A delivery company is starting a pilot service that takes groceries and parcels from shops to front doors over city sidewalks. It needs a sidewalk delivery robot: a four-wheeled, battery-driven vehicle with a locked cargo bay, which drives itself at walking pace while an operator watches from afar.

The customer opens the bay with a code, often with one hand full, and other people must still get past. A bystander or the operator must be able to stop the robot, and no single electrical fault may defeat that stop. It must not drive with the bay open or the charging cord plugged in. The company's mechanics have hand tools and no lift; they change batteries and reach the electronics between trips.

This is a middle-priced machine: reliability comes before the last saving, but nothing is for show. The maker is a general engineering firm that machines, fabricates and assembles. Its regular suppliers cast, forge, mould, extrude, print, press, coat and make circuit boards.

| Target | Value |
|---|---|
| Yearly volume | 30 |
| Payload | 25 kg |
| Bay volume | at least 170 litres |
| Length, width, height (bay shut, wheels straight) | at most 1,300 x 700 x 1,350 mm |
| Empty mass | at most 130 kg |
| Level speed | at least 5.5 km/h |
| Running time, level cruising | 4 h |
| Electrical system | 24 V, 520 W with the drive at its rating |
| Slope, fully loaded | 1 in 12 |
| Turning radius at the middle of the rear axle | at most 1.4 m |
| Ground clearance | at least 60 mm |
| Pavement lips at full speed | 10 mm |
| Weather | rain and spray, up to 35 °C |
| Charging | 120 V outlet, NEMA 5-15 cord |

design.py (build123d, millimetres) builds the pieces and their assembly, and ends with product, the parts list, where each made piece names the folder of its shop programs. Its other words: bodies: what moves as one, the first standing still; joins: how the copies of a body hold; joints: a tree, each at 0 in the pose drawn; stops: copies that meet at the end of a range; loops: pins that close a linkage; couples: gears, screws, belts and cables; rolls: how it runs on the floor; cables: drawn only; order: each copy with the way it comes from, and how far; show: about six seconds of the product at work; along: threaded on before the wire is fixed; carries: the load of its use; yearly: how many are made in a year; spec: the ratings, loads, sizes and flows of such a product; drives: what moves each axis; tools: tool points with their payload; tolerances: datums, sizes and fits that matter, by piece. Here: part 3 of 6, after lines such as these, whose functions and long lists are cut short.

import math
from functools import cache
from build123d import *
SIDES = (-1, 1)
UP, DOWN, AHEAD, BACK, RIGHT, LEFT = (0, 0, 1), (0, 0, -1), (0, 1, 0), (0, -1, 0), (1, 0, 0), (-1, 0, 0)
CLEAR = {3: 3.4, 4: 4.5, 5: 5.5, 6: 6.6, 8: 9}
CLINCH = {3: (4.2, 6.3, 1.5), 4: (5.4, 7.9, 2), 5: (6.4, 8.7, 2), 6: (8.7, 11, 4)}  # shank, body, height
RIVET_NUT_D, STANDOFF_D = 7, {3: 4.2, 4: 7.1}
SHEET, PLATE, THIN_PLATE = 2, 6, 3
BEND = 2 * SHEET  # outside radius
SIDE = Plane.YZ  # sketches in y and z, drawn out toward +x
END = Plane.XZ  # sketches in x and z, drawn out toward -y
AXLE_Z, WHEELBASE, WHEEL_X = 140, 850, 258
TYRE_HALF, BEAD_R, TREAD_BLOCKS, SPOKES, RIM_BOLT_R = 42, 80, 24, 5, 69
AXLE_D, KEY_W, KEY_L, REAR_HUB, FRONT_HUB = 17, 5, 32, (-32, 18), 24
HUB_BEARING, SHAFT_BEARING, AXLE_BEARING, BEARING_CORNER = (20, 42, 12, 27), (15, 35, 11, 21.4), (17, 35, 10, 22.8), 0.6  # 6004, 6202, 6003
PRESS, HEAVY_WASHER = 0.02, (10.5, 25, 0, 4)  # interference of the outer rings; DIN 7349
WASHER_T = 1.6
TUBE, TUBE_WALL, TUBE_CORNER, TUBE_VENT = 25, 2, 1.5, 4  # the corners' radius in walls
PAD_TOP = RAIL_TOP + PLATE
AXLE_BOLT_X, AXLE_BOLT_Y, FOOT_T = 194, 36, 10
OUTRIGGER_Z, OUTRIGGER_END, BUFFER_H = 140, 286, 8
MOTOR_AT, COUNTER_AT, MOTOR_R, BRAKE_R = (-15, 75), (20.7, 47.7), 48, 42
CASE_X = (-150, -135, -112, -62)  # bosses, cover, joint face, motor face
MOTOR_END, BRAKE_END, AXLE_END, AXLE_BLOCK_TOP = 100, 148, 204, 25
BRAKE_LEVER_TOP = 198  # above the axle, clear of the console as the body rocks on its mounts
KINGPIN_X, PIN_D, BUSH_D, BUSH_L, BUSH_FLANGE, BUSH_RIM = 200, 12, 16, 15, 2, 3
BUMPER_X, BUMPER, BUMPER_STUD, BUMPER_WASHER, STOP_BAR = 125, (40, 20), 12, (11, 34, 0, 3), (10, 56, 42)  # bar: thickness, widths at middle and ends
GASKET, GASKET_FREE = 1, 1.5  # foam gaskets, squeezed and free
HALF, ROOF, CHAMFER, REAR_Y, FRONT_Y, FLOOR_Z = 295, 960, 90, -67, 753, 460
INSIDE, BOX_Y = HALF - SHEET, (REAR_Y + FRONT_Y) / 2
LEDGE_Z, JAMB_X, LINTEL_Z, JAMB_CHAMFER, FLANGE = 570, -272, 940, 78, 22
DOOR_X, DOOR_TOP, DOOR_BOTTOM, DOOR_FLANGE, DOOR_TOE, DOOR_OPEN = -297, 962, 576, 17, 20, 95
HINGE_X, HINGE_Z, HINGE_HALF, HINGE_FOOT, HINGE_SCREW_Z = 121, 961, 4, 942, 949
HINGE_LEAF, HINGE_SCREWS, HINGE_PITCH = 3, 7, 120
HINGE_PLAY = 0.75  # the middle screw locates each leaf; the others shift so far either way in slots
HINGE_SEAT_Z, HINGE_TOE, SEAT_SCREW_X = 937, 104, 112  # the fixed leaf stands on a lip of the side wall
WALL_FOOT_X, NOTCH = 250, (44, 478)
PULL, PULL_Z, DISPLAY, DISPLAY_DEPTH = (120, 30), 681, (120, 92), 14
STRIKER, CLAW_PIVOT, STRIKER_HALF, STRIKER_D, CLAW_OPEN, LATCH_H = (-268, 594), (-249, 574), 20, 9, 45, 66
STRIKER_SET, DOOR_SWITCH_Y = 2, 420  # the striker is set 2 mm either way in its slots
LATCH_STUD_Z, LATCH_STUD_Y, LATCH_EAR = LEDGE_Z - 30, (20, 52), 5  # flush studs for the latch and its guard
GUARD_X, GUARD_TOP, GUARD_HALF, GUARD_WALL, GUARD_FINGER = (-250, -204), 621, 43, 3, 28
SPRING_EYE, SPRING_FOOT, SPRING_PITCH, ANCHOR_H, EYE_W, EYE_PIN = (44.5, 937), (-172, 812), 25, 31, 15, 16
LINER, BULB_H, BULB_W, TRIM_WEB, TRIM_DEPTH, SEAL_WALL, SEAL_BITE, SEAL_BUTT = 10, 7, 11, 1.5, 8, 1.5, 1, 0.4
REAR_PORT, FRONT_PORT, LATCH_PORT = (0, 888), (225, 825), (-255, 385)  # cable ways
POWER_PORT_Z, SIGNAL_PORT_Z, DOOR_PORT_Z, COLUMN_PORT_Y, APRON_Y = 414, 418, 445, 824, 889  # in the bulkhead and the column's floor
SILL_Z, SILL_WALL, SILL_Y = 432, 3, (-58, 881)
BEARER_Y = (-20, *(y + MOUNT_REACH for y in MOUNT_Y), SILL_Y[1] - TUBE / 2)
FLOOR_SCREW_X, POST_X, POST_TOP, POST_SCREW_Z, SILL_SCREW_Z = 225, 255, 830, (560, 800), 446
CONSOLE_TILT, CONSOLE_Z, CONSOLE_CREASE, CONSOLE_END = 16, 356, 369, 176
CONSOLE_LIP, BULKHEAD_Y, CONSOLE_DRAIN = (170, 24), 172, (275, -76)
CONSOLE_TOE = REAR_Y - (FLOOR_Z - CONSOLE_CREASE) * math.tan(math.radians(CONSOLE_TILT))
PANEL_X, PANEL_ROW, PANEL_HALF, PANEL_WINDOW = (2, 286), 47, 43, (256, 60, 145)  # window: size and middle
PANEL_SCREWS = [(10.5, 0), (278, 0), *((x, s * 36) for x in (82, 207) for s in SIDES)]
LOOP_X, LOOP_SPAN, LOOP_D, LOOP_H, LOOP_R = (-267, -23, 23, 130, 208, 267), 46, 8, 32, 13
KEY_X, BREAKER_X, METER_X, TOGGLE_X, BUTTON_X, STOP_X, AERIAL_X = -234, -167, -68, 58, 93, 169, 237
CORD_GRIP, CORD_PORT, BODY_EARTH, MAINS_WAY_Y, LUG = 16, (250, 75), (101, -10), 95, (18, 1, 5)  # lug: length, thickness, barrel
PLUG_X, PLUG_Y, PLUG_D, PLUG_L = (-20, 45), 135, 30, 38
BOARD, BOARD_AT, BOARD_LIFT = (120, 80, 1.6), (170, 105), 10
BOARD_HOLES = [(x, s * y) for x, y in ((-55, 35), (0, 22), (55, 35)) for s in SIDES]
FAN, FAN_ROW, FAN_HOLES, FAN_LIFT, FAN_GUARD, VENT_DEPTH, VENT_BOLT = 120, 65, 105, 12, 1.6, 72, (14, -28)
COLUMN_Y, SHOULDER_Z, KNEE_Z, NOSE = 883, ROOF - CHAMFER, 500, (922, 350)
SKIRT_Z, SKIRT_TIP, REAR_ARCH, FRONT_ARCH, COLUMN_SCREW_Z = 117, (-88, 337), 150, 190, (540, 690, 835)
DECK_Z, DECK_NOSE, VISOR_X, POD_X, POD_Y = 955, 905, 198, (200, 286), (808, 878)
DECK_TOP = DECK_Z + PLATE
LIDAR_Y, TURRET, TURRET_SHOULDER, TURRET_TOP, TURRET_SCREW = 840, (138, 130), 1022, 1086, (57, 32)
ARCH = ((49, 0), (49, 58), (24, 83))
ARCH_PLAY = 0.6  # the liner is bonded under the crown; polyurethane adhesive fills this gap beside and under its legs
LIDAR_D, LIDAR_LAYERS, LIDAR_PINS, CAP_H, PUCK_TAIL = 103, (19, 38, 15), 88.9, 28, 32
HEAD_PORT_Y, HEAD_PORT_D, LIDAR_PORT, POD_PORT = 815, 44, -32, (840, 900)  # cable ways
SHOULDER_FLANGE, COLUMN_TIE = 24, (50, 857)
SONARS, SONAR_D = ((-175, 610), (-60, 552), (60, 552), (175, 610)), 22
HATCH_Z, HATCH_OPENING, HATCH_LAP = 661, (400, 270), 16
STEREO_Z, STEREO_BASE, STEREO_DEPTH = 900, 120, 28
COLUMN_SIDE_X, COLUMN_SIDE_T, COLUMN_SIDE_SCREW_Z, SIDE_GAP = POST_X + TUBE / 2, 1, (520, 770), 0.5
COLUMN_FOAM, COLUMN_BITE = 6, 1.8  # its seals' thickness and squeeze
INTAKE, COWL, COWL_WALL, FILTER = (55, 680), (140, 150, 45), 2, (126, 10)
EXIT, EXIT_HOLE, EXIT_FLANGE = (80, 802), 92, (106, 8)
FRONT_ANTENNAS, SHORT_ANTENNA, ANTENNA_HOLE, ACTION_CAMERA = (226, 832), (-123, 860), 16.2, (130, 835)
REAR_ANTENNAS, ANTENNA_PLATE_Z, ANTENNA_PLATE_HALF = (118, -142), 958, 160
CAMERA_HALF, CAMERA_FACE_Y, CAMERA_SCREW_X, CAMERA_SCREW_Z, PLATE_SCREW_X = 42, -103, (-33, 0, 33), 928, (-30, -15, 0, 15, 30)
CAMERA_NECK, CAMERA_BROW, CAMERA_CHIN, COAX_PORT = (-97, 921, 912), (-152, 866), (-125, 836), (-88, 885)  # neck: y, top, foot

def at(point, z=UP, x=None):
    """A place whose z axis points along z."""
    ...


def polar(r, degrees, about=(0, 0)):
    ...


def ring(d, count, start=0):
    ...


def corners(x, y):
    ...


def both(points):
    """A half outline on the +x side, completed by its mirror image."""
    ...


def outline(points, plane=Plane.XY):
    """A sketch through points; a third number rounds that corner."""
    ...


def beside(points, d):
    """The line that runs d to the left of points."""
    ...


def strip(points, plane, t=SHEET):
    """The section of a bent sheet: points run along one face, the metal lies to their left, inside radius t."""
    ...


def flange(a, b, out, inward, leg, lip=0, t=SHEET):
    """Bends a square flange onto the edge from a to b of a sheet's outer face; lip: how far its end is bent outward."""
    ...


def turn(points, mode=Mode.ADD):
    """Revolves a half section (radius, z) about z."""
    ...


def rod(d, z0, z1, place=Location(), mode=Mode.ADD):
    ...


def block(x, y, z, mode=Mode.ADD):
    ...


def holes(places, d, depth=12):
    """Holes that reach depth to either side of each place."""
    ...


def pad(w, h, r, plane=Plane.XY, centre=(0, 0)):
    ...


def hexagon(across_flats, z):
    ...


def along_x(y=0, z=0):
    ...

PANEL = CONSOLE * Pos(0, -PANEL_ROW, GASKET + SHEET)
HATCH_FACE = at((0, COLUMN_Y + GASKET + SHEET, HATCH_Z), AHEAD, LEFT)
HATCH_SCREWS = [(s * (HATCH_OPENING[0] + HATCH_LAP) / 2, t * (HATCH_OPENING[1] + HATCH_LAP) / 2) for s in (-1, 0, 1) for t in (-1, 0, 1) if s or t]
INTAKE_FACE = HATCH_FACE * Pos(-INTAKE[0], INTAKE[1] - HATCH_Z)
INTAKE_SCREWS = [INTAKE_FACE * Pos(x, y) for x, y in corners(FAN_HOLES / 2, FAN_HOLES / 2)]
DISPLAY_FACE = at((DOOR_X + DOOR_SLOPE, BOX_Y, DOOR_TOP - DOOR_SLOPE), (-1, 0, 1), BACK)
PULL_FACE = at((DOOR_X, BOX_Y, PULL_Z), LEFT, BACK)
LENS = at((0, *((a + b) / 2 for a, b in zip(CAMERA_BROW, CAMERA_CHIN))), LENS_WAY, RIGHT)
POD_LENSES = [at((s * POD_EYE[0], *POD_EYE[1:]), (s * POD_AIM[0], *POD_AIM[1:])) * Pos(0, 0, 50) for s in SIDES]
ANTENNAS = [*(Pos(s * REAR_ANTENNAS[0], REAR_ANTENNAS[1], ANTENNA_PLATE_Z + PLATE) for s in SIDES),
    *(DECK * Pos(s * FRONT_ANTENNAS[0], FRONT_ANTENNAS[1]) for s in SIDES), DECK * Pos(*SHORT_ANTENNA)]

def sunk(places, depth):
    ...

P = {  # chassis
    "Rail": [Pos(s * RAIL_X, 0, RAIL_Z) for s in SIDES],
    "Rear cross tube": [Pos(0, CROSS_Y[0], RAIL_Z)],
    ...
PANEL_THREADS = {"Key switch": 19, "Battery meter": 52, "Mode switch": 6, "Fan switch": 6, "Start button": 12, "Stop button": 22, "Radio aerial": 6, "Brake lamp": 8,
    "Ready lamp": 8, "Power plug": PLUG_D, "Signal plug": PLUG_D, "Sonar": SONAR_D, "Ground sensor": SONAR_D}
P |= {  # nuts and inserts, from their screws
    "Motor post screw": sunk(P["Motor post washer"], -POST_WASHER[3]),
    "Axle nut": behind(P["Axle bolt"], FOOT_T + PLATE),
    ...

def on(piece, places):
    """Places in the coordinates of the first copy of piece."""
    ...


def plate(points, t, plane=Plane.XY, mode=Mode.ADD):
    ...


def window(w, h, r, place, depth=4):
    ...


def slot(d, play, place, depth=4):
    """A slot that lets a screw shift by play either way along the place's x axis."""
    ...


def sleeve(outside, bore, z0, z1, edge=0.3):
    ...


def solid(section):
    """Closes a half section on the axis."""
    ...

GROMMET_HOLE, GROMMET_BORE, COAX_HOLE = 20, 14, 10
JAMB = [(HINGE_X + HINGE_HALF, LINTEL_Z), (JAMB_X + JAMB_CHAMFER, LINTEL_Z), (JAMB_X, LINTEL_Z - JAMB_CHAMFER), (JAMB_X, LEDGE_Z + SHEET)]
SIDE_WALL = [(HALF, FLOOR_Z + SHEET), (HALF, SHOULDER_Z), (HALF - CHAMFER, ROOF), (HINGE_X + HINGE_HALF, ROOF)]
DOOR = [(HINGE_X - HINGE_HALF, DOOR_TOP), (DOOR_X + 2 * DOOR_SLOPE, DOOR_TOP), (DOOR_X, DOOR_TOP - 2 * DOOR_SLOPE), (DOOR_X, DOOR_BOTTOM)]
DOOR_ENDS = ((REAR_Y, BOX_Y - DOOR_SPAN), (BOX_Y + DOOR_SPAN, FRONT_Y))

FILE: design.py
@cache
def make_cargo_floor():
    with BuildPart() as floor:
        extrude(strip([(JAMB_X, LEDGE_Z), (-HALF, LEDGE_Z), (-HALF, FLOOR_Z), (HALF, FLOOR_Z)], END.offset(-BOX_Y)), FRONT_Y - BOX_Y, both=True)
        for y in (REAR_Y, FRONT_Y):
            block((-HALF, JAMB_X), (y - 2.5, y + 2.5), (LEDGE_Z - BEND - 1, LEDGE_Z), Mode.SUBTRACT)
        post = [(POST_X + s * (TUBE / 2 + 3), y, 2) for s, y in ((1, APRON_Y), (1, BEARER_Y[-1] - TUBE / 2 - 3), (-1, BEARER_Y[-1] - TUBE / 2 - 3), (-1, APRON_Y))]
        plate(both([(INSIDE - BEND, FRONT_Y), (INSIDE - BEND, APRON_Y, 3), *post]), SHEET, Plane.XY.offset(FLOOR_Z))  # the column's floor
        holes(P["Floor screw"] + P["Hood screw"], CLEAR[5], 4)
        holes(P["Latch stud"], 4, 4)
        holes(P["Wall grommet"][2:3] + P["Power grommet"][1:] + P["Signal grommet"][2:], GROMMET_HOLE, 4)
        for place in P["Exit filter"]:
            window(EXIT_HOLE, EXIT_HOLE, 2, place)  # the cut-out of a 92 mm exit filter
    return floor.part


def hinge_holes(screws, d):
    """A round hole for the middle screw of a hinge's leaf, and slots along the hinge for the others."""
    for k, screw in enumerate(screws):
        if k == HINGE_SCREWS // 2:
            holes([screw], d, 4)
        else:
            slot(d, HINGE_PLAY, screw)


@cache
def make_side_wall():
    with BuildPart() as wall:
        section = [(WALL_FOOT_X, FLOOR_Z + SHEET), *SIDE_WALL, (HINGE_X + HINGE_HALF, HINGE_SEAT_Z), (HINGE_TOE, HINGE_SEAT_Z)]
        extrude(strip(section, END.offset(-BOX_Y)), FRONT_Y - BOX_Y, both=True)
        for y in DOOR_ENDS:  # the lip stops at the jambs
            block((HINGE_TOE, HINGE_X + HINGE_HALF + SHEET), y, (HINGE_SEAT_Z - SHEET, HINGE_FOOT), Mode.SUBTRACT)
        holes(P["Hood screw"][4:], CLINCH[5][0], 6)
        hinge_holes(P["Hinge seat screw"], CLEAR[4])
    return wall.part


SKIN = beside(DOOR, SHEET)  # the door's inner face
LIPS = [abs((Vector(*b) - Vector(*a)).normalized().cross(Vector(*c) - Vector(*a)).Z) - BULB_H - TRIM_WEB for a, b, c in zip(SKIN, SKIN[1:], JAMB)]


def rim(points, y, inward, leg, gap=0.5, lips=(0, 0, 0)):
    """Flanges along the edges of an end face that lies at y."""
    for a, b, lip in zip(points, points[1:], lips):
        a, b = Vector(a[0], y, a[1]), Vector(b[0], y, b[1])
        way = (b - a).normalized()
        flange(a + way * gap, b - way * gap, (way.Z, 0, -way.X), (0, inward, 0), leg, lip)


def end_wall(y, inward, notch):
    """The wall with its flanges: under the side wall and roof, round the door's opening and on the floor.

    The jamb is a gutter that drains over the ledge; its lip carries the seal. Corner gaps and laps are filled with sealant."""
    foot = FLOOR_Z + SHEET + BEND
    shell, jamb = beside(SIDE_WALL, SHEET + BEND), beside(JAMB, BEND)
    shell[0], shell[-1] = (shell[0][0], foot), (HINGE_X + HINGE_HALF + 2 * BEND, shell[-1][1])
    step = HINGE_X + HINGE_HALF + SHEET + 1
    gap = [(-notch[0], foot), (-notch[0], notch[1], 1), (notch[0], notch[1], 1), (notch[0], foot)] if notch else []
    edge = [(0.2 - INSIDE, foot), *gap, *shell[:-1], (step, shell[-1][1]), (step, jamb[0][1]), *jamb[1:-1], (jamb[-1][0], LEDGE_Z), (0.2 - INSIDE, LEDGE_Z)]
    plate(edge, SHEET, END.offset(-max(y, y + inward * SHEET)))
    rim(shell, y, inward, FLANGE)
    rim(jamb, y, inward, FLANGE, lips=LIPS)
    ends = (BEND - INSIDE, -notch[0], notch[0], WALL_FOOT_X - 2) if notch else (BEND - INSIDE, WALL_FOOT_X - 2)
    for x0, x1 in zip(ends[::2], ends[1::2]):
        rim([(x0, foot), (x1, foot)], y, inward, FLANGE, 0)


@cache
def make_rear_wall():
    with BuildPart() as wall:
        end_wall(REAR_Y, 1, NOTCH)
        holes(P["Hood screw"][:2], CLINCH[5][0], 6)
        holes(P["Camera clinch nut"], CLINCH[4][0], 4)
        holes(P["Wall grommet"][:1], GROMMET_HOLE, 4)
    return wall.part


@cache
def make_front_wall():
    with BuildPart() as wall:
        end_wall(FRONT_Y, -1, None)
        holes(P["Hood screw"][2:4], CLINCH[5][0], 6)
        holes(P["Tray clinch nut"], CLINCH[4][0], 4)
        holes(P["Column screw"], CLEAR[5], 4)
        holes(P["Wall grommet"][1:2], GROMMET_HOLE, 4)
    return wall.part


@cache
def make_door():
    with BuildPart() as door:
        section = [(DOOR[0][0], HINGE_FOOT), *DOOR, (DOOR_X + DOOR_TOE, DOOR_BOTTOM)]
        extrude(strip(section, END.offset(-BOX_Y)), FRONT_Y - BOX_Y - BEND, both=True)
        for y in DOOR_ENDS:  # the long flanges stop at the jambs' seals
            block((DOOR[0][0] - BEND, HINGE_X), y, (HINGE_FOOT, DOOR_TOP), Mode.SUBTRACT)
            block((DOOR_X, DOOR_X + DOOR_TOE), y, (DOOR_BOTTOM, DOOR_BOTTOM + BEND), Mode.SUBTRACT)
        flats = [(DOOR[0][0] - BEND, DOOR_TOP), *DOOR[1:3], (DOOR_X, DOOR_BOTTOM + BEND)]
        for y, out in ((REAR_Y + BEND, BACK), (FRONT_Y - BEND, AHEAD)):
            for a, b in zip(flats, flats[1:]):
                a, b = Vector(a[0], y, a[1]), Vector(b[0], y, b[1])
                way = (b - a).normalized()
                flange(a + way * 2, b - way * 2, out, (-way.Z, 0, way.X), DOOR_FLANGE)
            for corner, inner in zip(DOOR[1:3], beside(DOOR, 1)[1:3]):  # mitres
                with Locations(at((corner[0], y + out[1] * BEND, corner[1]), (inner[0] - corner[0], 0, inner[1] - corner[1]), AHEAD)):
                    Box(2 * BEND, 0.6, 3 * DOOR_FLANGE, mode=Mode.SUBTRACT)
        window(*PULL, 3, PULL_FACE)
        window(DISPLAY[0] - 15, DISPLAY[1] - 15, 3, DISPLAY_FACE)
        holes(P["Spring bracket screw"], CLEAR[4], 4)
        hinge_holes(P["Hinge screw"], CLEAR[3])
    return door.part


@cache
def make_spring_bracket():
    with BuildPart() as bracket:
        eye = SPRING_EYE[1] - DOOR_TOP + SHEET
        extrude(strip([(27, 0), (0, 0), (0, eye - 13)], SIDE, THIN_PLATE), 1.5 * SPRING_PITCH + 9, both=True)
        holes(on("Spring bracket", P["Spring bracket screw"][:4]), CLINCH[4][0], 6)
        holes([at((0, 0, eye), AHEAD)], CLINCH[6][0], 4)
    return bracket.part


ANCHOR = (28, 52, 45)  # half span, half length over the feet, half width


@cache
def make_spring_anchor():
    with BuildPart() as anchor:
        span, toe, half = ANCHOR
        extrude(strip(both([(-toe, -ANCHOR_H), (-span, -ANCHOR_H), (-span, -THIN_PLATE)]), END, THIN_PLATE), half, both=True)
        holes([(0, 0)], CLINCH[6][0], 4)
    return anchor.part


@cache
def make_striker_bracket():
    with BuildPart() as bracket:
        pin, y = STRIKER[0] - DOOR_X - SHEET, STRIKER_HALF + SHEET
        extrude(strip([(pin + 11, y), (0, y), (0, -y), (pin + 11, -y)], Plane.XY), 10, both=True)
        slot(6.2, STRIKER_SET, at((pin, 0, 0), AHEAD, RIGHT), 30)
    return bracket.part


@cache
def make_striker_sleeve():
    return sleeve(STRIKER_D, 6.2, -STRIKER_HALF, STRIKER_HALF, 0.2)

@cache
def make_latch_guard():  # keeps the cargo off the release lever, which a finger reaches from either side
    with BuildPart() as guard:
        back, front, top = GUARD_X[0] + INSIDE, GUARD_X[1] + INSIDE, GUARD_TOP - LATCH_STUD_Z
        ledge, foot, wall = LEDGE_Z - BEND - 1 - LATCH_STUD_Z, -12, GUARD_WALL
        extrude(outline([(0, foot), (front, foot, 3), (front, top, 12), (back, top), (back, ledge, 5), (0, ledge)], END), GUARD_HALF, both=True)
        block((0, LATCH_EAR), (-LATCH_STUD_Y[1] - 9, LATCH_STUD_Y[1] + 9), (foot, -foot))
        extrude(outline([(-1, foot - 1), (front - wall, foot - 1), (front - wall, top - wall, 12 - wall), (-1, top - wall)], END), GUARD_HALF - wall, both=True,
            mode=Mode.SUBTRACT)
        window(GUARD_FINGER, GUARD_FINGER, 8, at(((back + front) / 2, 0, CLAW_PIVOT[1] + GUARD_FINGER / 2 + 6 - LATCH_STUD_Z), AHEAD, RIGHT), GUARD_HALF + 1)
        holes(on("Latch guard", P["Latch stud"][2:]), CLEAR[4] + 0.5, 8)
    return guard.part


@cache
def make_door_pull():
    with BuildPart() as pull:
        extrude(pad(PULL[0] + 8, PULL[1] + 8, 5), 1.5)
        extrude(pad(PULL[0] - 0.4, PULL[1] - 0.4, 3), -24)
        extrude(pad(PULL[0] - 5, PULL[1] - 5, 2, Plane.XY.offset(2)), -24, mode=Mode.SUBTRACT)
        block((-PULL[0] / 2 + 2, PULL[0] / 2 - 2), (PULL[1] / 2 - 8, PULL[1] / 2 - 2), (-2, 1.5))
    return pull.part


@cache
def make_lift_pocket():
    with BuildPart() as pocket:
        high = NOTCH[1] - FLOOR_Z - SHEET
        block((0.3 - NOTCH[0], NOTCH[0] - 0.3), (0, FLANGE - 3), (0, high + 6))
        block((2 - NOTCH[0], NOTCH[0] - 2), (0, FLANGE - 5), (1.5, high), Mode.SUBTRACT)
    return pocket.part


LINER_HALF = (FRONT_Y - REAR_Y) / 2 - FLANGE - 1


@cache
def make_floor_liner():  # closed-cell foam board
    with BuildPart() as liner:
        plate([(BEND - INSIDE, -LINER_HALF, 3), (WALL_FOOT_X - 2, -LINER_HALF, 3), (WALL_FOOT_X - 2, LINER_HALF, 3), (BEND - INSIDE, LINER_HALF, 3)], LINER)
        holes(on("Floor liner", P["Floor screw"]), 14, 20)
        holes(on("Floor liner", P["Wall grommet"][2:3]), 30, 20)
    return liner.part


@cache
def make_side_liner():
    with BuildPart() as liner:
        extrude(pad(2 * LINER_HALF, SHOULDER_Z - FLOOR_Z - 14, 3, centre=(0, (SHOULDER_Z + FLOOR_Z) / 2)), LINER)
    return liner.part


def end_liner(port, notch):
    with BuildPart() as liner:
        foot, top, left, right = FLOOR_Z + 12, CAMERA_SCREW_Z - 10, JAMB_X + 6, INSIDE - LINER - 2
        gap = [(-notch[0] - 2, foot), (-notch[0] - 2, notch[1] + 8, 2), (notch[0] + 2, notch[1] + 8, 2), (notch[0] + 2, foot)] if notch else []
        plate([(left, foot, 3), *gap, (right, foot, 3), (right, top - 56, 10), (right - 56, top, 10), (left + 58, top, 10), (left, top - 58, 10)], LINER)
        window(2 * ANCHOR[1] + 4, 2 * ANCHOR[2] + 4, 2, Pos(*SPRING_FOOT), 20)
        holes([port], 30, 20)
        if not notch:
            holes(on("Front liner", P["Tray clinch nut"] + P["Column screw"]), 12, 20)
    return liner.part


@cache
def make_rear_liner():
    return end_liner(REAR_PORT, NOTCH)


@cache
def make_front_liner():
    return end_liner(FRONT_PORT, None)


# ---------------------------------------------------------------- console, skirts and sensor column

PANEL_W = INSIDE - 0.3  # half the width of a panel between the cheeks or skirts


def side_flanges(a, b, inward, leg):
    """Flanges on both edges of a panel between the points a and b (y, z), with reliefs."""
    a, b = Vector(0, *a), Vector(0, *b)
    for s in SIDES:
        with Locations(at((a + b) / 2 + Vector(s * INSIDE, 0, 0), inward, RIGHT)):
            Box(2 * BEND, (b - a).length + 2 * SHEET, 2 * BEND, mode=Mode.SUBTRACT)
        edge = Vector(s * (INSIDE - BEND), 0, 0)
        flange(a + edge, b + edge, (s, 0, 0), inward, leg)


@cache
def make_console():
    with BuildPart() as console:
        lip = [(CONSOLE_LIP[0], CONSOLE_Z + z) for z in (0, CONSOLE_LIP[1])]
        section = [(REAR_Y + 24, FLOOR_Z), (REAR_Y, FLOOR_Z), (CONSOLE_TOE, CONSOLE_CREASE), (CONSOLE_TOE, CONSOLE_Z), *lip]
        extrude(strip(section, SIDE), PANEL_W, both=True)
        side_flanges((CONSOLE_TOE + 26, CONSOLE_Z), (CONSOLE_LIP[0] - 26, CONSOLE_Z), UP, 24)
        plate([(CONSOLE_TOE + 25, CONSOLE_Z + 7), (CONSOLE_TOE + 46, CONSOLE_Z + 25), (CONSOLE_TOE + 25, CONSOLE_Z + 25)], 2 * HALF, SIDE.offset(-HALF), Mode.SUBTRACT)  # room for the punch
        for s in SIDES:
            window(*PANEL_WINDOW[:2], 4, PANEL * Pos(s * PANEL_WINDOW[2], 0, -SHEET - GASKET))
            holes([(s * CONSOLE_DRAIN[0], CONSOLE_DRAIN[1], CONSOLE_Z)], 4, 4)
        holes(P["Panel clinch nut"], CLINCH[3][0], 4)
        holes([p for p in P["Cheek clinch nut"] if p.position.Z < SILL_Z] + P["Inlet bracket clinch nut"], CLINCH[4][0], 4)
        for screw in P["Hood screw"][:2]:
            window(13, 26, 6, Pos(screw.position + Vector(0, 7, 0)), 3)
        holes(P["Console unit screw"], CLEAR[4], 4)
        holes(P["Board standoff"], STANDOFF_D[3], 4)
        holes(P["Earth stud"][:1], 6, 4)
        holes(P["Cord grommet"], 8, 4)
        holes(P["Power plug"] + P["Signal plug"], PLUG_D + 0.3, 4)
    return console.part


@cache
def make_cheek():
    with BuildPart() as cheek:
        plate([(REAR_Y - 0.5, FLOOR_Z - 1, 2), (CONSOLE_TOE, CONSOLE_CREASE, 4), (CONSOLE_TOE, CONSOLE_Z, 4), (CONSOLE_END, CONSOLE_Z, 2), (CONSOLE_END, FLOOR_Z - 1, 2)], SHEET)
        holes(on("Cheek", P["Cheek screw"][:5]), CLEAR[4])
    return cheek.part


BREAKER_BODY = 46


def switch_panel(side):
    with BuildPart() as panel:
        name, mine = "Left switch panel", lambda places: [p for p in places if p.position.X * side > 0]
        extrude(pad(PANEL_X[1] - PANEL_X[0], 2 * PANEL_HALF, 3, centre=(side * sum(PANEL_X) / 2, 0)), SHEET)
        holes(mine(on(name, P["Panel screw"])), CLEAR[3])
        holes(mine(on(name, P["Guard loop screw"] + P["Breaker screw"])), CLEAR[4])
        for part in ("Key switch", "Battery meter") if side < 0 else ("Mode switch", "Start button", "Stop button", "Radio aerial", "Brake lamp", "Ready lamp"):
            holes(on(name, P[part]), PANEL_THREADS[part] + 0.3)  # the stop button's is the 22.3 of IEC 60947-5-1
        if side < 0:
            window(BREAKER_BODY - 3, BREAKER_BODY - 3, 6, Pos(BREAKER_X, 0))
    return panel.part


@cache
def make_left_switch_panel():
    return switch_panel(-1)


@cache
def make_right_switch_panel():
    return switch_panel(1)


@cache
def make_panel_gasket():  # at its free thickness
    with BuildPart() as gasket:
        extrude(pad(PANEL_X[1] - PANEL_X[0], 2 * PANEL_HALF, 3, centre=(sum(PANEL_X) / 2, 0)), GASKET_FREE)
        window(*PANEL_WINDOW[:2], 4, Pos(PANEL_WINDOW[2], 0))
        holes(PANEL_SCREWS, CLEAR[3])
    return gasket.part


@cache
def make_bulkhead_seal():  # at its free thickness
    with BuildPart() as tape:
        block((-PANEL_W, PANEL_W), (0, 3), (-5, 5))
    return tape.part


LOOP_TAP = 9


@cache
def make_guard_loop():
    with BuildPart() as loop:
        with BuildLine(SIDE):
            FilletPolyline((-LOOP_SPAN / 2, 0), (-LOOP_SPAN / 2, LOOP_H), (LOOP_SPAN / 2, LOOP_H), (LOOP_SPAN / 2, 0), radius=LOOP_R)
        with BuildSketch(), Locations((0, -LOOP_SPAN / 2)):
            Circle(LOOP_D / 2)
        sweep()
        holes([(0, s * LOOP_SPAN / 2) for s in SIDES], 4, LOOP_TAP)
    return loop.part


def skirt(side):
    with BuildPart() as sheet:
        top, foot, front, rear = FLOOR_Z - 2, SKIRT_Z + BEND, (WHEELBASE, AXLE_Z), (0, AXLE_Z)
        step, toe = CONSOLE_END + 3, WHEELBASE - 214
        edge = [
            (REAR_ARCH, foot), (toe, foot), (*polar(FRONT_ARCH / math.cos(math.radians(23)), 131, front), FRONT_ARCH), (*polar(FRONT_ARCH + 1, 90, front), 120),
                (*NOSE, 4),
            (COLUMN_Y, KNEE_Z, 4), (COLUMN_Y, SHOULDER_Z, 4), (FRONT_Y + 3, SHOULDER_Z, 2), (FRONT_Y + 3, top, 2), (step, top, 2), (step, CONSOLE_Z - 2, 2),
            (SKIRT_TIP[0], CONSOLE_Z - 2, 4), (*SKIRT_TIP, 6), (*polar(REAR_ARCH / math.cos(math.radians(34)), 34, rear), REAR_ARCH),
        ]
        plate(edge, SHEET, SIDE.offset(INSIDE))
        flange((HALF, REAR_ARCH, foot), (HALF, toe - 2, foot), DOWN, LEFT, 20)
        holes(P["Skirt screw"][7:], CLEAR[5], 4)
        if side < 0:
            mirror(about=Plane.YZ, mode=Mode.REPLACE)
    return sheet.part


@cache
def make_left_skirt():
    return skirt(-1)


@cache
def make_right_skirt():
    return skirt(1)


@cache
def make_front_panel():
    with BuildPart() as panel:
        section = [(NOSE[0] - 22, NOSE[1]), NOSE, (COLUMN_Y, KNEE_Z), (COLUMN_Y, SHOULDER_Z), (FRONT_Y, SHOULDER_Z), (FRONT_Y, SHOULDER_Z - SHOULDER_FLANGE)]
        extrude(strip(section, SIDE), PANEL_W, both=True)
        side_flanges((COLUMN_Y, KNEE_Z + 22), (COLUMN_Y, SHOULDER_Z - SHOULDER_FLANGE - 1), BACK, 24)
        block((-HALF, JAMB_X + BEND), (FRONT_Y, FRONT_Y + BEND), (SHOULDER_Z - SHOULDER_FLANGE, SHOULDER_Z), Mode.SUBTRACT)  # 4 mm clear of the door
        holes([p for p in P["Skirt clinch nut"] if p.position.Z > FLOOR_Z] + P["Column clinch nut"], CLINCH[5][0], 4)
        holes(P["Front panel screw"], CLEAR[5], 4)
        window(*HATCH_OPENING, 8, HATCH_FACE, 6)
        holes(P["Hatch clinch nut"], CLINCH[4][0], 4)
        holes(P["Visor screw"] + P["Pod screw"] + P["Deck post screw"], CLEAR[4], 4)
        holes([(0, HEAD_PORT_Y, SHOULDER_Z)], HEAD_PORT_D, 4)
    return panel.part


def grille(place):
    """Four openings over a fan's blades, with a cross between them that carries the filter."""
    with BuildSketch(Plane(place)) as openings:
        Circle(FAN / 2 - 2)
        with PolarLocations(0, 2, 0, 180):
            Rectangle(FAN, 4, mode=Mode.SUBTRACT)
    return openings.sketch


def hatch_blank(t):
    extrude(pad(*(side + 2 * HATCH_LAP for side in HATCH_OPENING), 8), t)
    holes(HATCH_SCREWS, CLEAR[4])


@cache
def make_service_hatch():
    with BuildPart() as hatch:
        hatch_blank(SHEET)
        holes(on("Service hatch", P["Sonar"] + P["Ground sensor"]), SONAR_D + 0.3)
        holes(on("Service hatch", INTAKE_SCREWS), CLEAR[4])
        extrude(grille(on("Service hatch", [INTAKE_FACE])[0]), -SHEET, mode=Mode.SUBTRACT)
    return hatch.part


@cache
def make_intake_cowl():  # open only downward; it holds the filter against the hatch and is bedded in sealant
    with BuildPart() as cowl:
        (wide, high, deep), wall, top = COWL, COWL_WALL, COWL[0] / 2
        extrude(outline(both([(top, top - high, 3), (top, top, 14)])), deep)
        fillet(cowl.edges().group_by(Axis.Z)[-1].filter_by(lambda e: e.center().Y > top - high + 2), 2.5)
        extrude(outline(both([(top - wall, -high), (top - wall, top - wall, 14 - wall)])), deep - wall, mode=Mode.SUBTRACT)
        extrude(pad(wide - wall, wide - wall, 14 - wall / 2, Plane.XY.offset(FILTER[1])), wall)
        rod(FILTER[0] + 2 * wall, 0, FILTER[1])
        for x, y in corners(FAN_HOLES / 2, FAN_HOLES / 2):
            rod(12, 0, FILTER[1], Pos(x, y))
        rod(FILTER[0], 0, FILTER[1], mode=Mode.SUBTRACT)
        extrude(grille(Pos(0, 0, FILTER[1])), wall, mode=Mode.SUBTRACT)
        holes(corners(FAN_HOLES / 2, FAN_HOLES / 2), 5, 9)
    return cowl.part


def column_side(bite):
    """The column's section from the cargo box forward, past the shoulder's flange; bite: how far it reaches into the sheets round it."""
    back, foot, top, step = FRONT_Y - bite, FLOOR_Z + SHEET - bite, SHOULDER_Z - SHEET + bite, SHOULDER_Z - SHOULDER_FLANGE + bite
    return [(COLUMN_Y - SHEET + bite, top, BEND), (back + SHEET, top, BEND), (back + SHEET, step), (back, step), (back, foot)]


@cache
def make_column_side():
    with BuildPart() as wall:
        edge, front = column_side(-SIDE_GAP), COLUMN_Y - SHEET - SIDE_GAP
        flare = (KNEE_Z - edge[-1][1]) * (NOSE[0] - COLUMN_Y) / (KNEE_Z - NOSE[1])
        plate([*edge, (front + flare, edge[-1][1]), (front, KNEE_Z)], COLUMN_SIDE_T)
        holes(on("Column side", P["Column side screw"][:2]), CLEAR[5])
    return wall.part


@cache
def make_column_side_seal():  # closed-cell foam, cut oversize to press on floor, wall, shoulder, panel and post
    with BuildPart() as seal:
        edge, post_y, post_z = column_side(COLUMN_BITE), BEARER_Y[-1] - TUBE / 2 + COLUMN_BITE, POST_TOP - COLUMN_BITE
        plate([*edge, (post_y, edge[-1][1]), (post_y, post_z), (edge[0][0], post_z)], COLUMN_FOAM)
    return seal.part


@cache
def make_apron_seal():  # stuck inside the nose, which presses it on the floor's front edge
    with BuildPart() as tape:
        lean, foot = math.atan2(NOSE[0] - COLUMN_Y, KNEE_Z - NOSE[1]), FLOOR_Z + SHEET - COLUMN_BITE
        on_nose = [((KNEE_Z - foot - z) * math.tan(lean) - SHEET / math.cos(lean), z) for z in (0, COLUMN_FOAM)]
        extrude(outline([*on_nose, *((y - COLUMN_FOAM, z) for y, z in reversed(on_nose))], SIDE), COLUMN_SIDE_X, both=True)
    return tape.part


@cache
def make_hatch_gasket():  # at its free thickness
    with BuildPart() as gasket:
        hatch_blank(GASKET_FREE)
        window(*HATCH_OPENING, 8, Location())
    return gasket.part


@cache
def make_visor_back():  # closed-cell foam that keeps the roof's water out of the visor
    with BuildPart() as dam:
        half = VISOR_X - SHEET + 0.5
        block((-half, half), (0, LINER), (0, DECK_Z - SHOULDER_Z + 1))
    return dam.part


@cache
def make_visor():
    with BuildPart() as visor:
        high, deep = DECK_Z - SHOULDER_Z, COLUMN_Y - 3 - FRONT_Y - 4
        extrude(strip([(VISOR_X, -deep), (VISOR_X, 0), (-VISOR_X, 0), (-VISOR_X, -deep)], Plane.XY), high, dir=UP)
        block((-152, 152), (-BEND, 0), (0, BEND), Mode.SUBTRACT)
        flange((-150, 0, BEND), (150, 0, BEND), DOWN, BACK, 25)
        holes(on("Visor", P["Visor clinch nut"]), CLINCH[4][0], 4)
        holes(on("Visor", P["Stereo camera screw"]), CLEAR[3], 4)
        holes(on("Visor", [P["Stereo camera"][0] * Pos(s * STEREO_BASE / 2, 0) for s in SIDES]), 20, 4)
        holes(on("Visor", P["Wall grommet"][3:]), GROMMET_HOLE, 4)
    return visor.part


CAMERA_D, CAMERA_L = 24, 26  # sealed bullet cameras


def pod(side):
    with BuildPart() as shell:
        wide, deep, high = POD_X[1] - POD_X[0], POD_Y[1] - POD_Y[0], DECK_Z - SHOULDER_Z
        lens, = on("Right pod", POD_LENSES[1:])
        screws = on("Right pod", P["Pod insert"][2:])
        plate([(0, 0, 2), (wide, 0, 5), (wide, deep, 18), (0, deep, 2)], high)
        rod(40, -36, 0, lens)
        chamfer(shell.faces().sort_by_distance(lens.position)[0].edges(), 3)
        plate([(3, 3, 1), (wide - 3, 3, 2), (wide - 3, deep - 3, 15), (3, deep - 3, 1)], high, Plane.XY.offset(3), Mode.SUBTRACT)
        for screw in screws:
            rod(11, -9, 0, screw)
        holes(screws, 5, 10)
        rod(CAMERA_D + 0.3, -45, 1, lens, Mode.SUBTRACT)
        holes([at((0, POD_PORT[0] - POD_Y[0], POD_PORT[1] - SHOULDER_Z), RIGHT)], GROMMET_BORE, 4)
        if side < 0:
            mirror(about=Plane.YZ, mode=Mode.REPLACE)
    return shell.part


@cache
def make_left_pod():
    return pod(-1)


@cache
def make_right_pod():
    return pod(1)


DECK_POST_D, DECK_POST_TAP = 10, 12


@cache
def make_deck_post():
    with BuildPart() as post:
        rod(DECK_POST_D, 0, DECK_Z - SHOULDER_Z)
        chamfer(post.edges().filter_by(GeomType.CIRCLE), 0.3)
        holes([(0, 0, 0), (0, 0, DECK_Z - SHOULDER_Z)], 4, DECK_POST_TAP)
    return post.part


@cache
def make_sensor_deck():
    with BuildPart() as deck:
        half = [(VISOR_X + 4, FRONT_Y + 4, 4), (VISOR_X + 12, POD_Y[0] - 16, 10), (HALF, POD_Y[0] - 16, 5), (HALF, COLUMN_Y, 20), (90, DECK_NOSE + 3, 200)]
        plate(both([(x, y - LIDAR_Y, r) for x, y, r in half]), PLATE)
        holes(on("Sensor deck", P["Deck screw"] + P["Turret screw"] + P["Deck unit screw"]), CLEAR[4])
        holes(on("Sensor deck", ANTENNAS[2:]), ANTENNA_HOLE)
        holes([(0, HEAD_PORT_Y - LIDAR_Y)], HEAD_PORT_D)
    return deck.part


def arch(plane):
    return outline(both([(ARCH[0][0], -1), *((*p, 6) for p in ARCH[1:])]), plane)


@cache
def make_turret():
    with BuildPart() as turret:
        shoulder, top = TURRET_SHOULDER - DECK_TOP, TURRET_TOP - DECK_TOP
        for wall, low, high, mode in ((0, 0, top, Mode.ADD), (4, -1, top - 6, Mode.SUBTRACT)):
            neck = LIDAR_D + 4 - 2 * wall
            sections = [pad(TURRET[0] - 2 * wall, TURRET[1] - 2 * wall, 26 - wall, Plane.XY.offset(z)) for z in (low, shoulder)]
            loft([*sections, pad(neck, neck, 44 - wall, Plane.XY.offset(high))], ruled=True, mode=mode)
        for x, y in corners(*TURRET_SCREW):
            block((x - math.copysign(6, x), math.copysign(TURRET[0] / 2 - 2, x)), (y - 6, y + 6), (0, 12))
        extrude(arch(END.offset(TURRET[1] / 2 - 24)), 30, dir=BACK, mode=Mode.SUBTRACT)
        holes(corners(*TURRET_SCREW), 5, 9)
        holes([(0, 0, top)], 6.8)  # the lidar's 1/4-20 screw
        holes([(s * LIDAR_PINS / 2, 0, top) for s in SIDES], 4.1, 4)
        holes([(0, LIDAR_PORT, top)], 14, 7)
    return turret.part


@cache
def make_turret_arch():
    with BuildPart() as liner:
        half = [(x - ARCH_PLAY, max(z, ARCH_PLAY)) for x, z in ARCH]
        extrude(strip(beside(both(half), 0.1), END, THIN_PLATE), 20, dir=AHEAD)
    return liner.part


@cache
def make_lidar_cap():
    with BuildPart() as cap:
        r, deep = LIDAR_D / 2 + 0.2, LIDAR_LAYERS[2]
        turn([(r, 0), (r + 2, 0), (r + 2, deep, 6), (30, CAP_H, 10), (0, CAP_H), (0, CAP_H - 3), (28, CAP_H - 3), (r - 7, deep), (r, deep)])
    return cap.part


# ---------------------------------------------------------------- rear camera


@cache
def make_camera_housing():
    with BuildPart() as housing:
        local = lambda *points: [(y - REAR_Y, z - CAMERA_SCREW_Z, *r) for y, z, *r in points]
        neck, step, foot = CAMERA_NECK
        plate(local((REAR_Y, 846), (REAR_Y, LINTEL_Z - 2), (REAR_Y - 2, LINTEL_Z - 2), (REAR_Y - 2, ANTENNA_PLATE_Z), (CAMERA_FACE_Y, ANTENNA_PLATE_Z),
            (CAMERA_FACE_Y, step), (neck, step), (neck, foot), CAMERA_BROW, CAMERA_CHIN), 2 * CAMERA_HALF, SIDE.offset(-CAMERA_HALF))
        lens, = on("Camera housing", [LENS])
        fillet(housing.faces().sort_by_distance(lens.position)[0].edges().sort_by(SortBy.LENGTH)[:2], 20)
        chin = CAMERA_CHIN[1] - CAMERA_SCREW_Z
        plate(both([(CAMERA_HALF + 0.5, chin - 0.5, 28), (CAMERA_HALF + 0.5, 40)]), 100, END.offset(-5), Mode.INTERSECT)
        with BuildPart(mode=Mode.SUBTRACT):
            plate(local((REAR_Y + 1, 851), (REAR_Y + 1, 916), (neck + 4, 916), (neck + 4, foot - 2), (-134, 875, 4), (-113, 846, 4)), 2 * CAMERA_HALF - 8, SIDE.offset(4 - CAMERA_HALF))
            plate(both([(CAMERA_HALF - 3.5, chin + 4, 24), (CAMERA_HALF - 3.5, 40)]), 100, END.offset(-5), Mode.INTERSECT)
        rod(CAMERA_D + 0.3, -CAMERA_L, 1, lens, Mode.SUBTRACT)
        holes(on("Camera housing", P["Camera screw"]), CLEAR[4], 40)
        holes(on("Camera housing", P["Antenna plate insert"]), 5, 9)
        holes(on("Camera housing", P["Coax grommet"]), COAX_HOLE, 5)
    return housing.part


@cache
def make_antenna_plate():
    with BuildPart() as shelf:
        root = REAR_Y - 3 - REAR_ANTENNAS[1]
        plate(both([(0, -8, 200), (ANTENNA_PLATE_HALF, -34, 30), (ANTENNA_PLATE_HALF, 26, 26), (80, 40, 40), (CAMERA_HALF + 10, root, 8)]), PLATE)
        holes(on("Antenna plate", ANTENNAS[:2]), ANTENNA_HOLE)
        holes(on("Antenna plate", P["Antenna plate screw"]), CLEAR[4])
    return shelf.part


@cache
def make_interface_board():
    with BuildPart() as board:
        block((-BOARD[0] / 2, BOARD[0] / 2), (-BOARD[1] / 2, BOARD[1] / 2), (0, BOARD[2]))
        holes(BOARD_HOLES, 3.2)
    return board.part


# ---------------------------------------------------------------- bought: fasteners


def shank(d, length):
    edge = min(0.12 * d, 0.6)
    return [(0, -length), (d / 2 - edge, -length), (d / 2, edge - length), (d / 2, 0)]


@cache
def make_button_screw(d, length):  # ISO 7380
    with BuildPart() as screw:
        head, high, key = {3: (5.7, 1.65, 2), 4: (7.6, 2.2, 2.5), 5: (9.5, 2.75, 3), 6: (10.5, 3.3, 4), 6.35: (11, 3.3, 4), 8: (14, 4.4, 5)}[d]
        turn([*shank(d, length), (head / 2, 0), (head / 2, 0.15 * high), (0.45 * head, 0.4 * high), (0.33 * head, 0.78 * high), (0.2 * head, high), (0, high)])
        extrude(hexagon(key, 0.4 * high), high, dir=UP, mode=Mode.SUBTRACT)
    return screw.part


@cache
def make_cap_screw(d, length):  # ISO 4762
    with BuildPart() as screw:
        head, key = {3: (5.5, 2.5), 4: (7, 3), 5: (8.5, 4), 6: (10, 5), 8: (13, 6)}[d]
        turn([*shank(d, length), (head / 2, 0), (head / 2, 0.9 * d), (head / 2 - 0.1 * d, d), (0, d)])
        extrude(hexagon(key, 0.45 * d), d, dir=UP, mode=Mode.SUBTRACT)
    return screw.part


@cache
def make_shoulder_screw():  # ISO 7379, shoulder 8, M6
    with BuildPart() as screw:
        turn([(0, -EYE_PIN - 11), (3, -EYE_PIN - 11), (3, -EYE_PIN), (3.98, -EYE_PIN), (3.98, 0), (6.5, 0), (6.5, 5.5), (0, 5.5)])
        extrude(hexagon(4, 2.5), 4, dir=UP, mode=Mode.SUBTRACT)
    return screw.part


@cache
def make_set_screw(d, length):  # ISO 4026
    with BuildPart() as screw:
        turn([*shank(d, length), (0, 0)])
        extrude(hexagon(d / 2, -2), 2, dir=UP, mode=Mode.SUBTRACT)
    return screw.part


@cache
def make_nut(d, flats, high, collar=0):
    with BuildPart() as nut:
        extrude(hexagon(flats, 0), high, dir=UP)
        if collar:
            turn([(0, high), (0.47 * flats, high), (0.4 * flats, high + collar), (0, high + collar)])
        holes([(0, 0)], d, high + collar + 1)
    return nut.part


def make_lock_nut(d):  # ISO 7040
    return make_nut(d, *{4: (7, 3.2, 1.8), 6: (10, 5.2, 1.8), 8: (13, 6.8, 2.4), 10: (16, 8.4, 3), 12: (18, 10.8, 3.6)}[d])


@cache
def make_ring(bore, outside, z0, z1):
    with BuildPart() as part:
        turn([(bore / 2, z0), (outside / 2, z0), (outside / 2, z1), (bore / 2, z1)])
    return part.part


def make_washer(d):  # ISO 7089
    return make_ring(*{6: (6.4, 12, 0, WASHER_T), 10: (10.5, 20, 0, 2), 12: (13, 24, 0, 2.5)}[d])


def make_panel_nut(name):
    d = PANEL_THREADS[name]
    return make_ring(d, d + 6, 0, 5) if d > 20 else make_nut(d, d + 3, 2.5)


@cache
def make_stepped(*section):
    """A turned standard part, from its half section."""
    with BuildPart() as part:
        turn(list(section))
    return part.part


def make_clinch_nut(d):
    neck, body, high = CLINCH[d]
    return make_stepped((d / 2, -0.9), (neck / 2, -0.9), (neck / 2, 0), (body / 2, 0), (body / 2, high), (d / 2, high))


def make_rivet_nut():  # M5 with a flush head, as set
    return make_ring(5, RIVET_NUT_D, -12, 0)


def make_insert(d, length):
    return make_ring(d, d + 1, -length, 0)


def make_dowel(d, length):  # ISO 2338
    return make_stepped((0, 0), (d / 2 - 0.5, 0), (d / 2, 0.5), (d / 2, length - 0.5), (d / 2 - 0.5, length), (0, length))


def make_stud(d, length):
    return make_stepped((0, 0), (d / 2, 0), (d / 2, length - 0.6), (d / 2 - 0.6, length), (0, length))


def make_bush(bore, outside, length):  # r7 outside, in a seat reamed H7
    r, rim = outside / 2 + 0.02, outside / 2 + BUSH_RIM
    return make_stepped((bore / 2, -length), (r - 0.5, -length), (r, 0.5 - length), (r, 0), (rim, 0), (rim, BUSH_FLANGE), (bore / 2, BUSH_FLANGE))


def make_bump_stop():
    r, high = BUMPER[0] / 2, BUMPER[1]
    return make_stepped(*shank(10, BUMPER_STUD), (r, 0), (r, high - 2.5), (r - 2.5, high), (0, high))


def make_bobbin(d, high, stud, length):
    return make_stepped((0, -length), (stud / 2, -length), (stud / 2, 0), (d / 2, 0), (d / 2, high), (stud / 2, high), (stud / 2, high + length), (0, high + length))


def make_grommet(bore, hole, t):
    r = hole / 2
    return make_stepped((bore / 2, 2), (r + 3, 2), (r + 3, 0), (r, 0), (r, -t), (r + 1.2, -t), (r - 0.5, -t - 2), (bore / 2, -t - 2))


@cache
def make_sealing_grommet(hole, t, bores):
    """A closed grommet with one tight bore for each cable."""
    with BuildPart() as grommet:
        r = hole / 2
        turn(solid([(r + 3, 2), (r + 3, 0), (r, 0), (r, -t), (r + 1.2, -t), (r - 0.5, -t - 2)]))
        for x, y, d in bores:
            holes([(x, y)], d)
    return grommet.part


@cache
def make_skirt_buffer():
    with BuildPart() as buffer:
        extrude(pad(TUBE, TUBE, TUBE_CORNER * TUBE_WALL), BUFFER_H)
        extrude(pad(TUBE - 2 * TUBE_WALL + 0.8, TUBE - 2 * TUBE_WALL + 0.8, 2), -15)
    return buffer.part


@cache
def make_earth_lug():
    with BuildPart() as lug:
        length, t, barrel_d = LUG
        rod(12, 0, t)
        block((0, length - 8), (-2, 2), (0, t))
        rod(barrel_d, length - 10, length, along_x(0, barrel_d / 2 + 0.2))
        holes([(0, 0)], 6.4)
    return lug.part


def make_inner_ring(bearing):
    r, w, corner = bearing[0] / 2, bearing[2], BEARING_CORNER
    return make_stepped((r + corner, 0), (bearing[3] / 2, 0), (bearing[3] / 2, w), (r + corner, w), (r, w - corner), (r, corner))


def make_outer_ring(bearing):
    """With its two seals, which lie below its faces."""
    lip, r, w = bearing[3] / 2 + 0.2, bearing[1] / 2, bearing[2]
    return make_stepped((lip, 0.4), (r - 2.5, 0.4), (r - 2.5, 0), (r, 0), (r, w), (r - 2.5, w), (r - 2.5, w - 0.4), (lip, w - 0.4))


def make_lip_seal(d, bore, w):
    r, outside = d / 2, bore / 2
    return make_stepped((outside, 0), (outside, w), (r + 0.5, w), (r - 0.5, w - 3), (r - 0.5, 1), (r + 0.6, 0.5), (r + 2, 0.5), (r + 2.5, w - 2), (outside - 2, w - 2),
        (outside - 2, 0))


def key_shape(w, length):
    return pad(w, length, w / 2, SIDE.offset(-w / 2))


@cache
def make_key(w, length):  # DIN 6885 A
    with BuildPart() as key:
        extrude(key_shape(w, length), w, dir=RIGHT)
    return key.part


# ---------------------------------------------------------------- bought: wheels and transaxle


@cache
def make_tyre():
    with BuildPart() as tyre:
        half = [(BEAD_R, 19), (BEAD_R, 27), (88, 27), (88.5, 33), (106, TYRE_HALF + 2, 30), (133, TYRE_HALF - 5, 20), (AXLE_Z, 14, 70)]
        inside = [(AXLE_Z - 9, 12, 30), (124, TYRE_HALF - 12, 12), (104, TYRE_HALF - 5, 16), (90, 20)]
        turn([*half, *((r, -z, *k) for r, z, *k in reversed(half))] + [(r, -z, *k) for r, z, *k in reversed(inside)] + inside)
        for z in (-9, 9):
            turn([(AXLE_Z - 3, z - 1.2), (AXLE_Z + 2, z - 1.2), (AXLE_Z + 2, z + 1.2), (AXLE_Z - 3, z + 1.2)], Mode.SUBTRACT)
        with Locations(*(Rot(0, 0, 360 * (k + (s > 0) / 2) / TREAD_BLOCKS) * Pos(AXLE_Z - 3, 0, s * 28) * Rot(0, -s * 27, 0) * Rot(s * 35, 0, 0)
            for k in range(TREAD_BLOCKS) for s in SIDES)):
            Box(8, 3, 32, mode=Mode.SUBTRACT)
    return tyre.part


def rim_and_spokes(hub_d, hub):
    half = [(BEAD_R, 27), (88, 27), (88, 30), (BEAD_R - 3, 30)]
    turn([*half, *((r, -z) for r, z in reversed(half))])
    rod(hub_d, *hub)
    with PolarLocations(0, SPOKES):
        with Locations(*(Pos(48, s * 8, 11) * Rot(0, -7, s * 6) for s in SIDES)):
            Box(60, 7, 12)
    for x, y in ring(2 * RIM_BOLT_R, SPOKES):  # the bolts that join the rim's halves, with their heads inboard
        rod(20, -20, 8, Pos(x, y))
        extrude(Pos(x, y) * hexagon(10, -20), 4, dir=DOWN)


@cache
def make_rear_rim():
    with BuildPart() as wheel:
        rim_and_spokes(46, REAR_HUB)
        holes([(0, 0)], AXLE_D, 40)
        block((0, AXLE_D / 2 + 2.3), (-KEY_W / 2, KEY_W / 2), (-40, 40), Mode.SUBTRACT)
    return wheel.part


@cache
def make_front_rim():
    with BuildPart() as wheel:
        rim_and_spokes(HUB_BEARING[1] + 12, (-FRONT_HUB, FRONT_HUB))
        holes([(0, 0)], HUB_BEARING[1] - 5, 40)
        holes([(0, 0, s * FRONT_HUB) for s in SIDES], HUB_BEARING[1] - PRESS, HUB_BEARING[2])
    return wheel.part


MOTOR_AXIS, COUNTER_AXIS = along_x(*MOTOR_AT), along_x(*COUNTER_AT)
CASE_LUGS, CASE_RIBS = ((-54, 10), (-68, 80), (10, 124), (70, 56), (46, -24)), (150, 180, 210)


def case_outline(r, x):
    with BuildSketch(SIDE.offset(x)) as sketch:
        Polygon((0, 0), COUNTER_AT, MOTOR_AT, align=None)
        offset(amount=r)
    return sketch.sketch


def case_bores(x0, x1):
    for axis, d in ((along_x(), AXLE_D + 0.1), (MOTOR_AXIS, 12.1), (COUNTER_AXIS, 12.1)):
        rod(d, x0 if axis is not COUNTER_AXIS else max(x0, CASE_X[1] + 2), x1 if axis is not COUNTER_AXIS else min(x1, CASE_X[3] - 1), axis, Mode.SUBTRACT)


@cache
def make_gearcase():
    with BuildPart() as case:
        extrude(case_outline(MOTOR_R, CASE_X[2]), CASE_X[3] - CASE_X[2], dir=RIGHT)
        for lug in CASE_LUGS:
            rod(17, CASE_X[2], CASE_X[2] + 14, along_x(*lug))
        extrude(case_outline(MOTOR_R - 4, CASE_X[2]), CASE_X[3] - CASE_X[2] - 5, dir=RIGHT, mode=Mode.SUBTRACT)
        case_bores(CASE_X[2], CASE_X[3])
    return case.part

@cache
def make_gearcase_cover():
    with BuildPart() as cover:
        extrude(case_outline(MOTOR_R, CASE_X[2]), 7, dir=LEFT)
        extrude(case_outline(34, CASE_X[2]), CASE_X[2] - CASE_X[1], dir=LEFT)
        rod(54, CASE_X[0], CASE_X[1], MOTOR_AXIS)
        rod(48, CASE_X[0], CASE_X[1], along_x())
        fillet(cover.edges().filter_by(GeomType.CIRCLE).group_by(Axis.X)[0], 3)
        for centre, d in ((MOTOR_AT, 54), ((0, 0), 48)):  # each bearing boss has a collar, and ribs down to the cover
            rod(d + 5, CASE_X[0] + 8, CASE_X[1], along_x(*centre))
            for angle in CASE_RIBS:
                rib = Plane(origin=(0, *centre), x_dir=RIGHT, z_dir=(0, *polar(1, angle + 90))).offset(-1.5)
                plate([(CASE_X[0] + 3, d / 2 - 2), (CASE_X[0] + 3, d / 2 + 1), (CASE_X[1], 33), (CASE_X[1], d / 2 - 2)], 3, rib)
        for lug in CASE_LUGS:
            rod(17, CASE_X[2] - 7, CASE_X[2], along_x(*lug))
            rod(10, CASE_X[2] - 13, CASE_X[2] - 7, along_x(*lug))
            extrude(outline(ring(5.8, 6), Plane(along_x(*lug)).offset(CASE_X[2] - 13)), 3.5, dir=RIGHT, mode=Mode.SUBTRACT)
        extrude(case_outline(30, CASE_X[2]), 15, dir=LEFT, mode=Mode.SUBTRACT)
        case_bores(CASE_X[0] + 4, CASE_X[2])
        rod(AXLE_D + 0.1, CASE_X[0], CASE_X[1], along_x(), Mode.SUBTRACT)
    return cover.part


def axle_tube(side, start):
    with BuildPart() as housing:
        foot, x = PAD_TOP - AXLE_Z, (side * (AXLE_END - 44), side * AXLE_END)
        rod(36, start, x[0], along_x())
        block(x, (-24, 24), (foot, AXLE_BLOCK_TOP))
        block(x, (-AXLE_BOLT_Y - 10, AXLE_BOLT_Y + 10), (foot, foot + FOOT_T))
        rod(26, start, x[1], along_x(), Mode.SUBTRACT)
        rod(AXLE_BEARING[1], side * (AXLE_END - 17), x[1], along_x(), Mode.SUBTRACT)
        holes(on("Gearcase", P["Axle bolt"]), CLEAR[8])
        holes(sunk(on("Gearcase", P["Encoder screw"]), 4), 4, 9)
    return housing.part


@cache
def make_left_axle_tube():
    return axle_tube(-1, CASE_X[0])


@cache
def make_right_axle_tube():
    return axle_tube(1, CASE_X[3])


MOTOR_PADS = sunk(on("Gearcase", P["Vent bracket screw"]), SHEET)


@cache
def make_motor_stator():
    with BuildPart() as can:
        rod(2 * MOTOR_R, CASE_X[3], MOTOR_END, MOTOR_AXIS)
        for place in MOTOR_PADS:
            rod(16, -14, 0, place)
        rod(2 * MOTOR_R - 8, CASE_X[3] + 6, MOTOR_END - 8, MOTOR_AXIS, Mode.SUBTRACT)
        rod(2 * MOTOR_R - 6, -38, 52, MOTOR_AXIS)  # magnets
        rod(68, -38, 52, MOTOR_AXIS, Mode.SUBTRACT)
        rod(12.1, CASE_X[3], MOTOR_END, MOTOR_AXIS, Mode.SUBTRACT)
        holes(MOTOR_PADS, 5, 11)
    return can.part


@cache
def make_motor_rotor():
    with BuildPart() as rotor:
        for d, x0, x1 in ((12, CASE_X[0] + 5, MOTOR_END + 24), (14, -84, -68), (66, -36, 50), (52, -48, 62), (30, 62, 86), (62, MOTOR_END + 10, MOTOR_END + 15)):  # shaft, pinion, stack, windings, commutator, brake disc
            rod(d, x0, x1, MOTOR_AXIS)
    return rotor.part


@cache
def make_motor_brake():
    with BuildPart() as brake:
        rod(2 * BRAKE_R, MOTOR_END, BRAKE_END, MOTOR_AXIS)
        fillet(brake.edges().filter_by(GeomType.CIRCLE).sort_by(Axis.X)[-1], 6)
        block((MOTOR_END + 1, MOTOR_END + 5), (MOTOR_AT[0] - 32, MOTOR_AT[0] - 22), (MOTOR_AT[1] + 28, BRAKE_LEVER_TOP))  # release lever
        rod(63, MOTOR_END + 9.8, MOTOR_END + 15.2, MOTOR_AXIS, Mode.SUBTRACT)
        rod(14, MOTOR_END, MOTOR_END + 26, MOTOR_AXIS, Mode.SUBTRACT)
    return brake.part


@cache
def make_countershaft():  # without its teeth
    with BuildPart() as shaft:
        for d, x0, x1 in ((12, CASE_X[1] + 2.5, CASE_X[3] - 1.5), (19, -108, -82), (75, -82, -70)):
            rod(d, x0, x1, COUNTER_AXIS)
    return shaft.part


DIFFERENTIAL_X = -104


@cache
def make_differential():  # without its teeth
    with BuildPart() as carrier:
        rod(56, -126, -84, along_x())
        rod(84, -106, -88, along_x())
        rod(26, CASE_X[2] - 14.9, CASE_X[3] - 5.1, along_x())  # hubs, shimmed against the case
        rod(AXLE_D + 0.1, CASE_X[0], CASE_X[3], along_x(), Mode.SUBTRACT)
    return carrier.part


SHAFT_THREAD = (WHEEL_X + REAR_HUB[1] - 2, WHEEL_X + REAR_HUB[1] + 19)
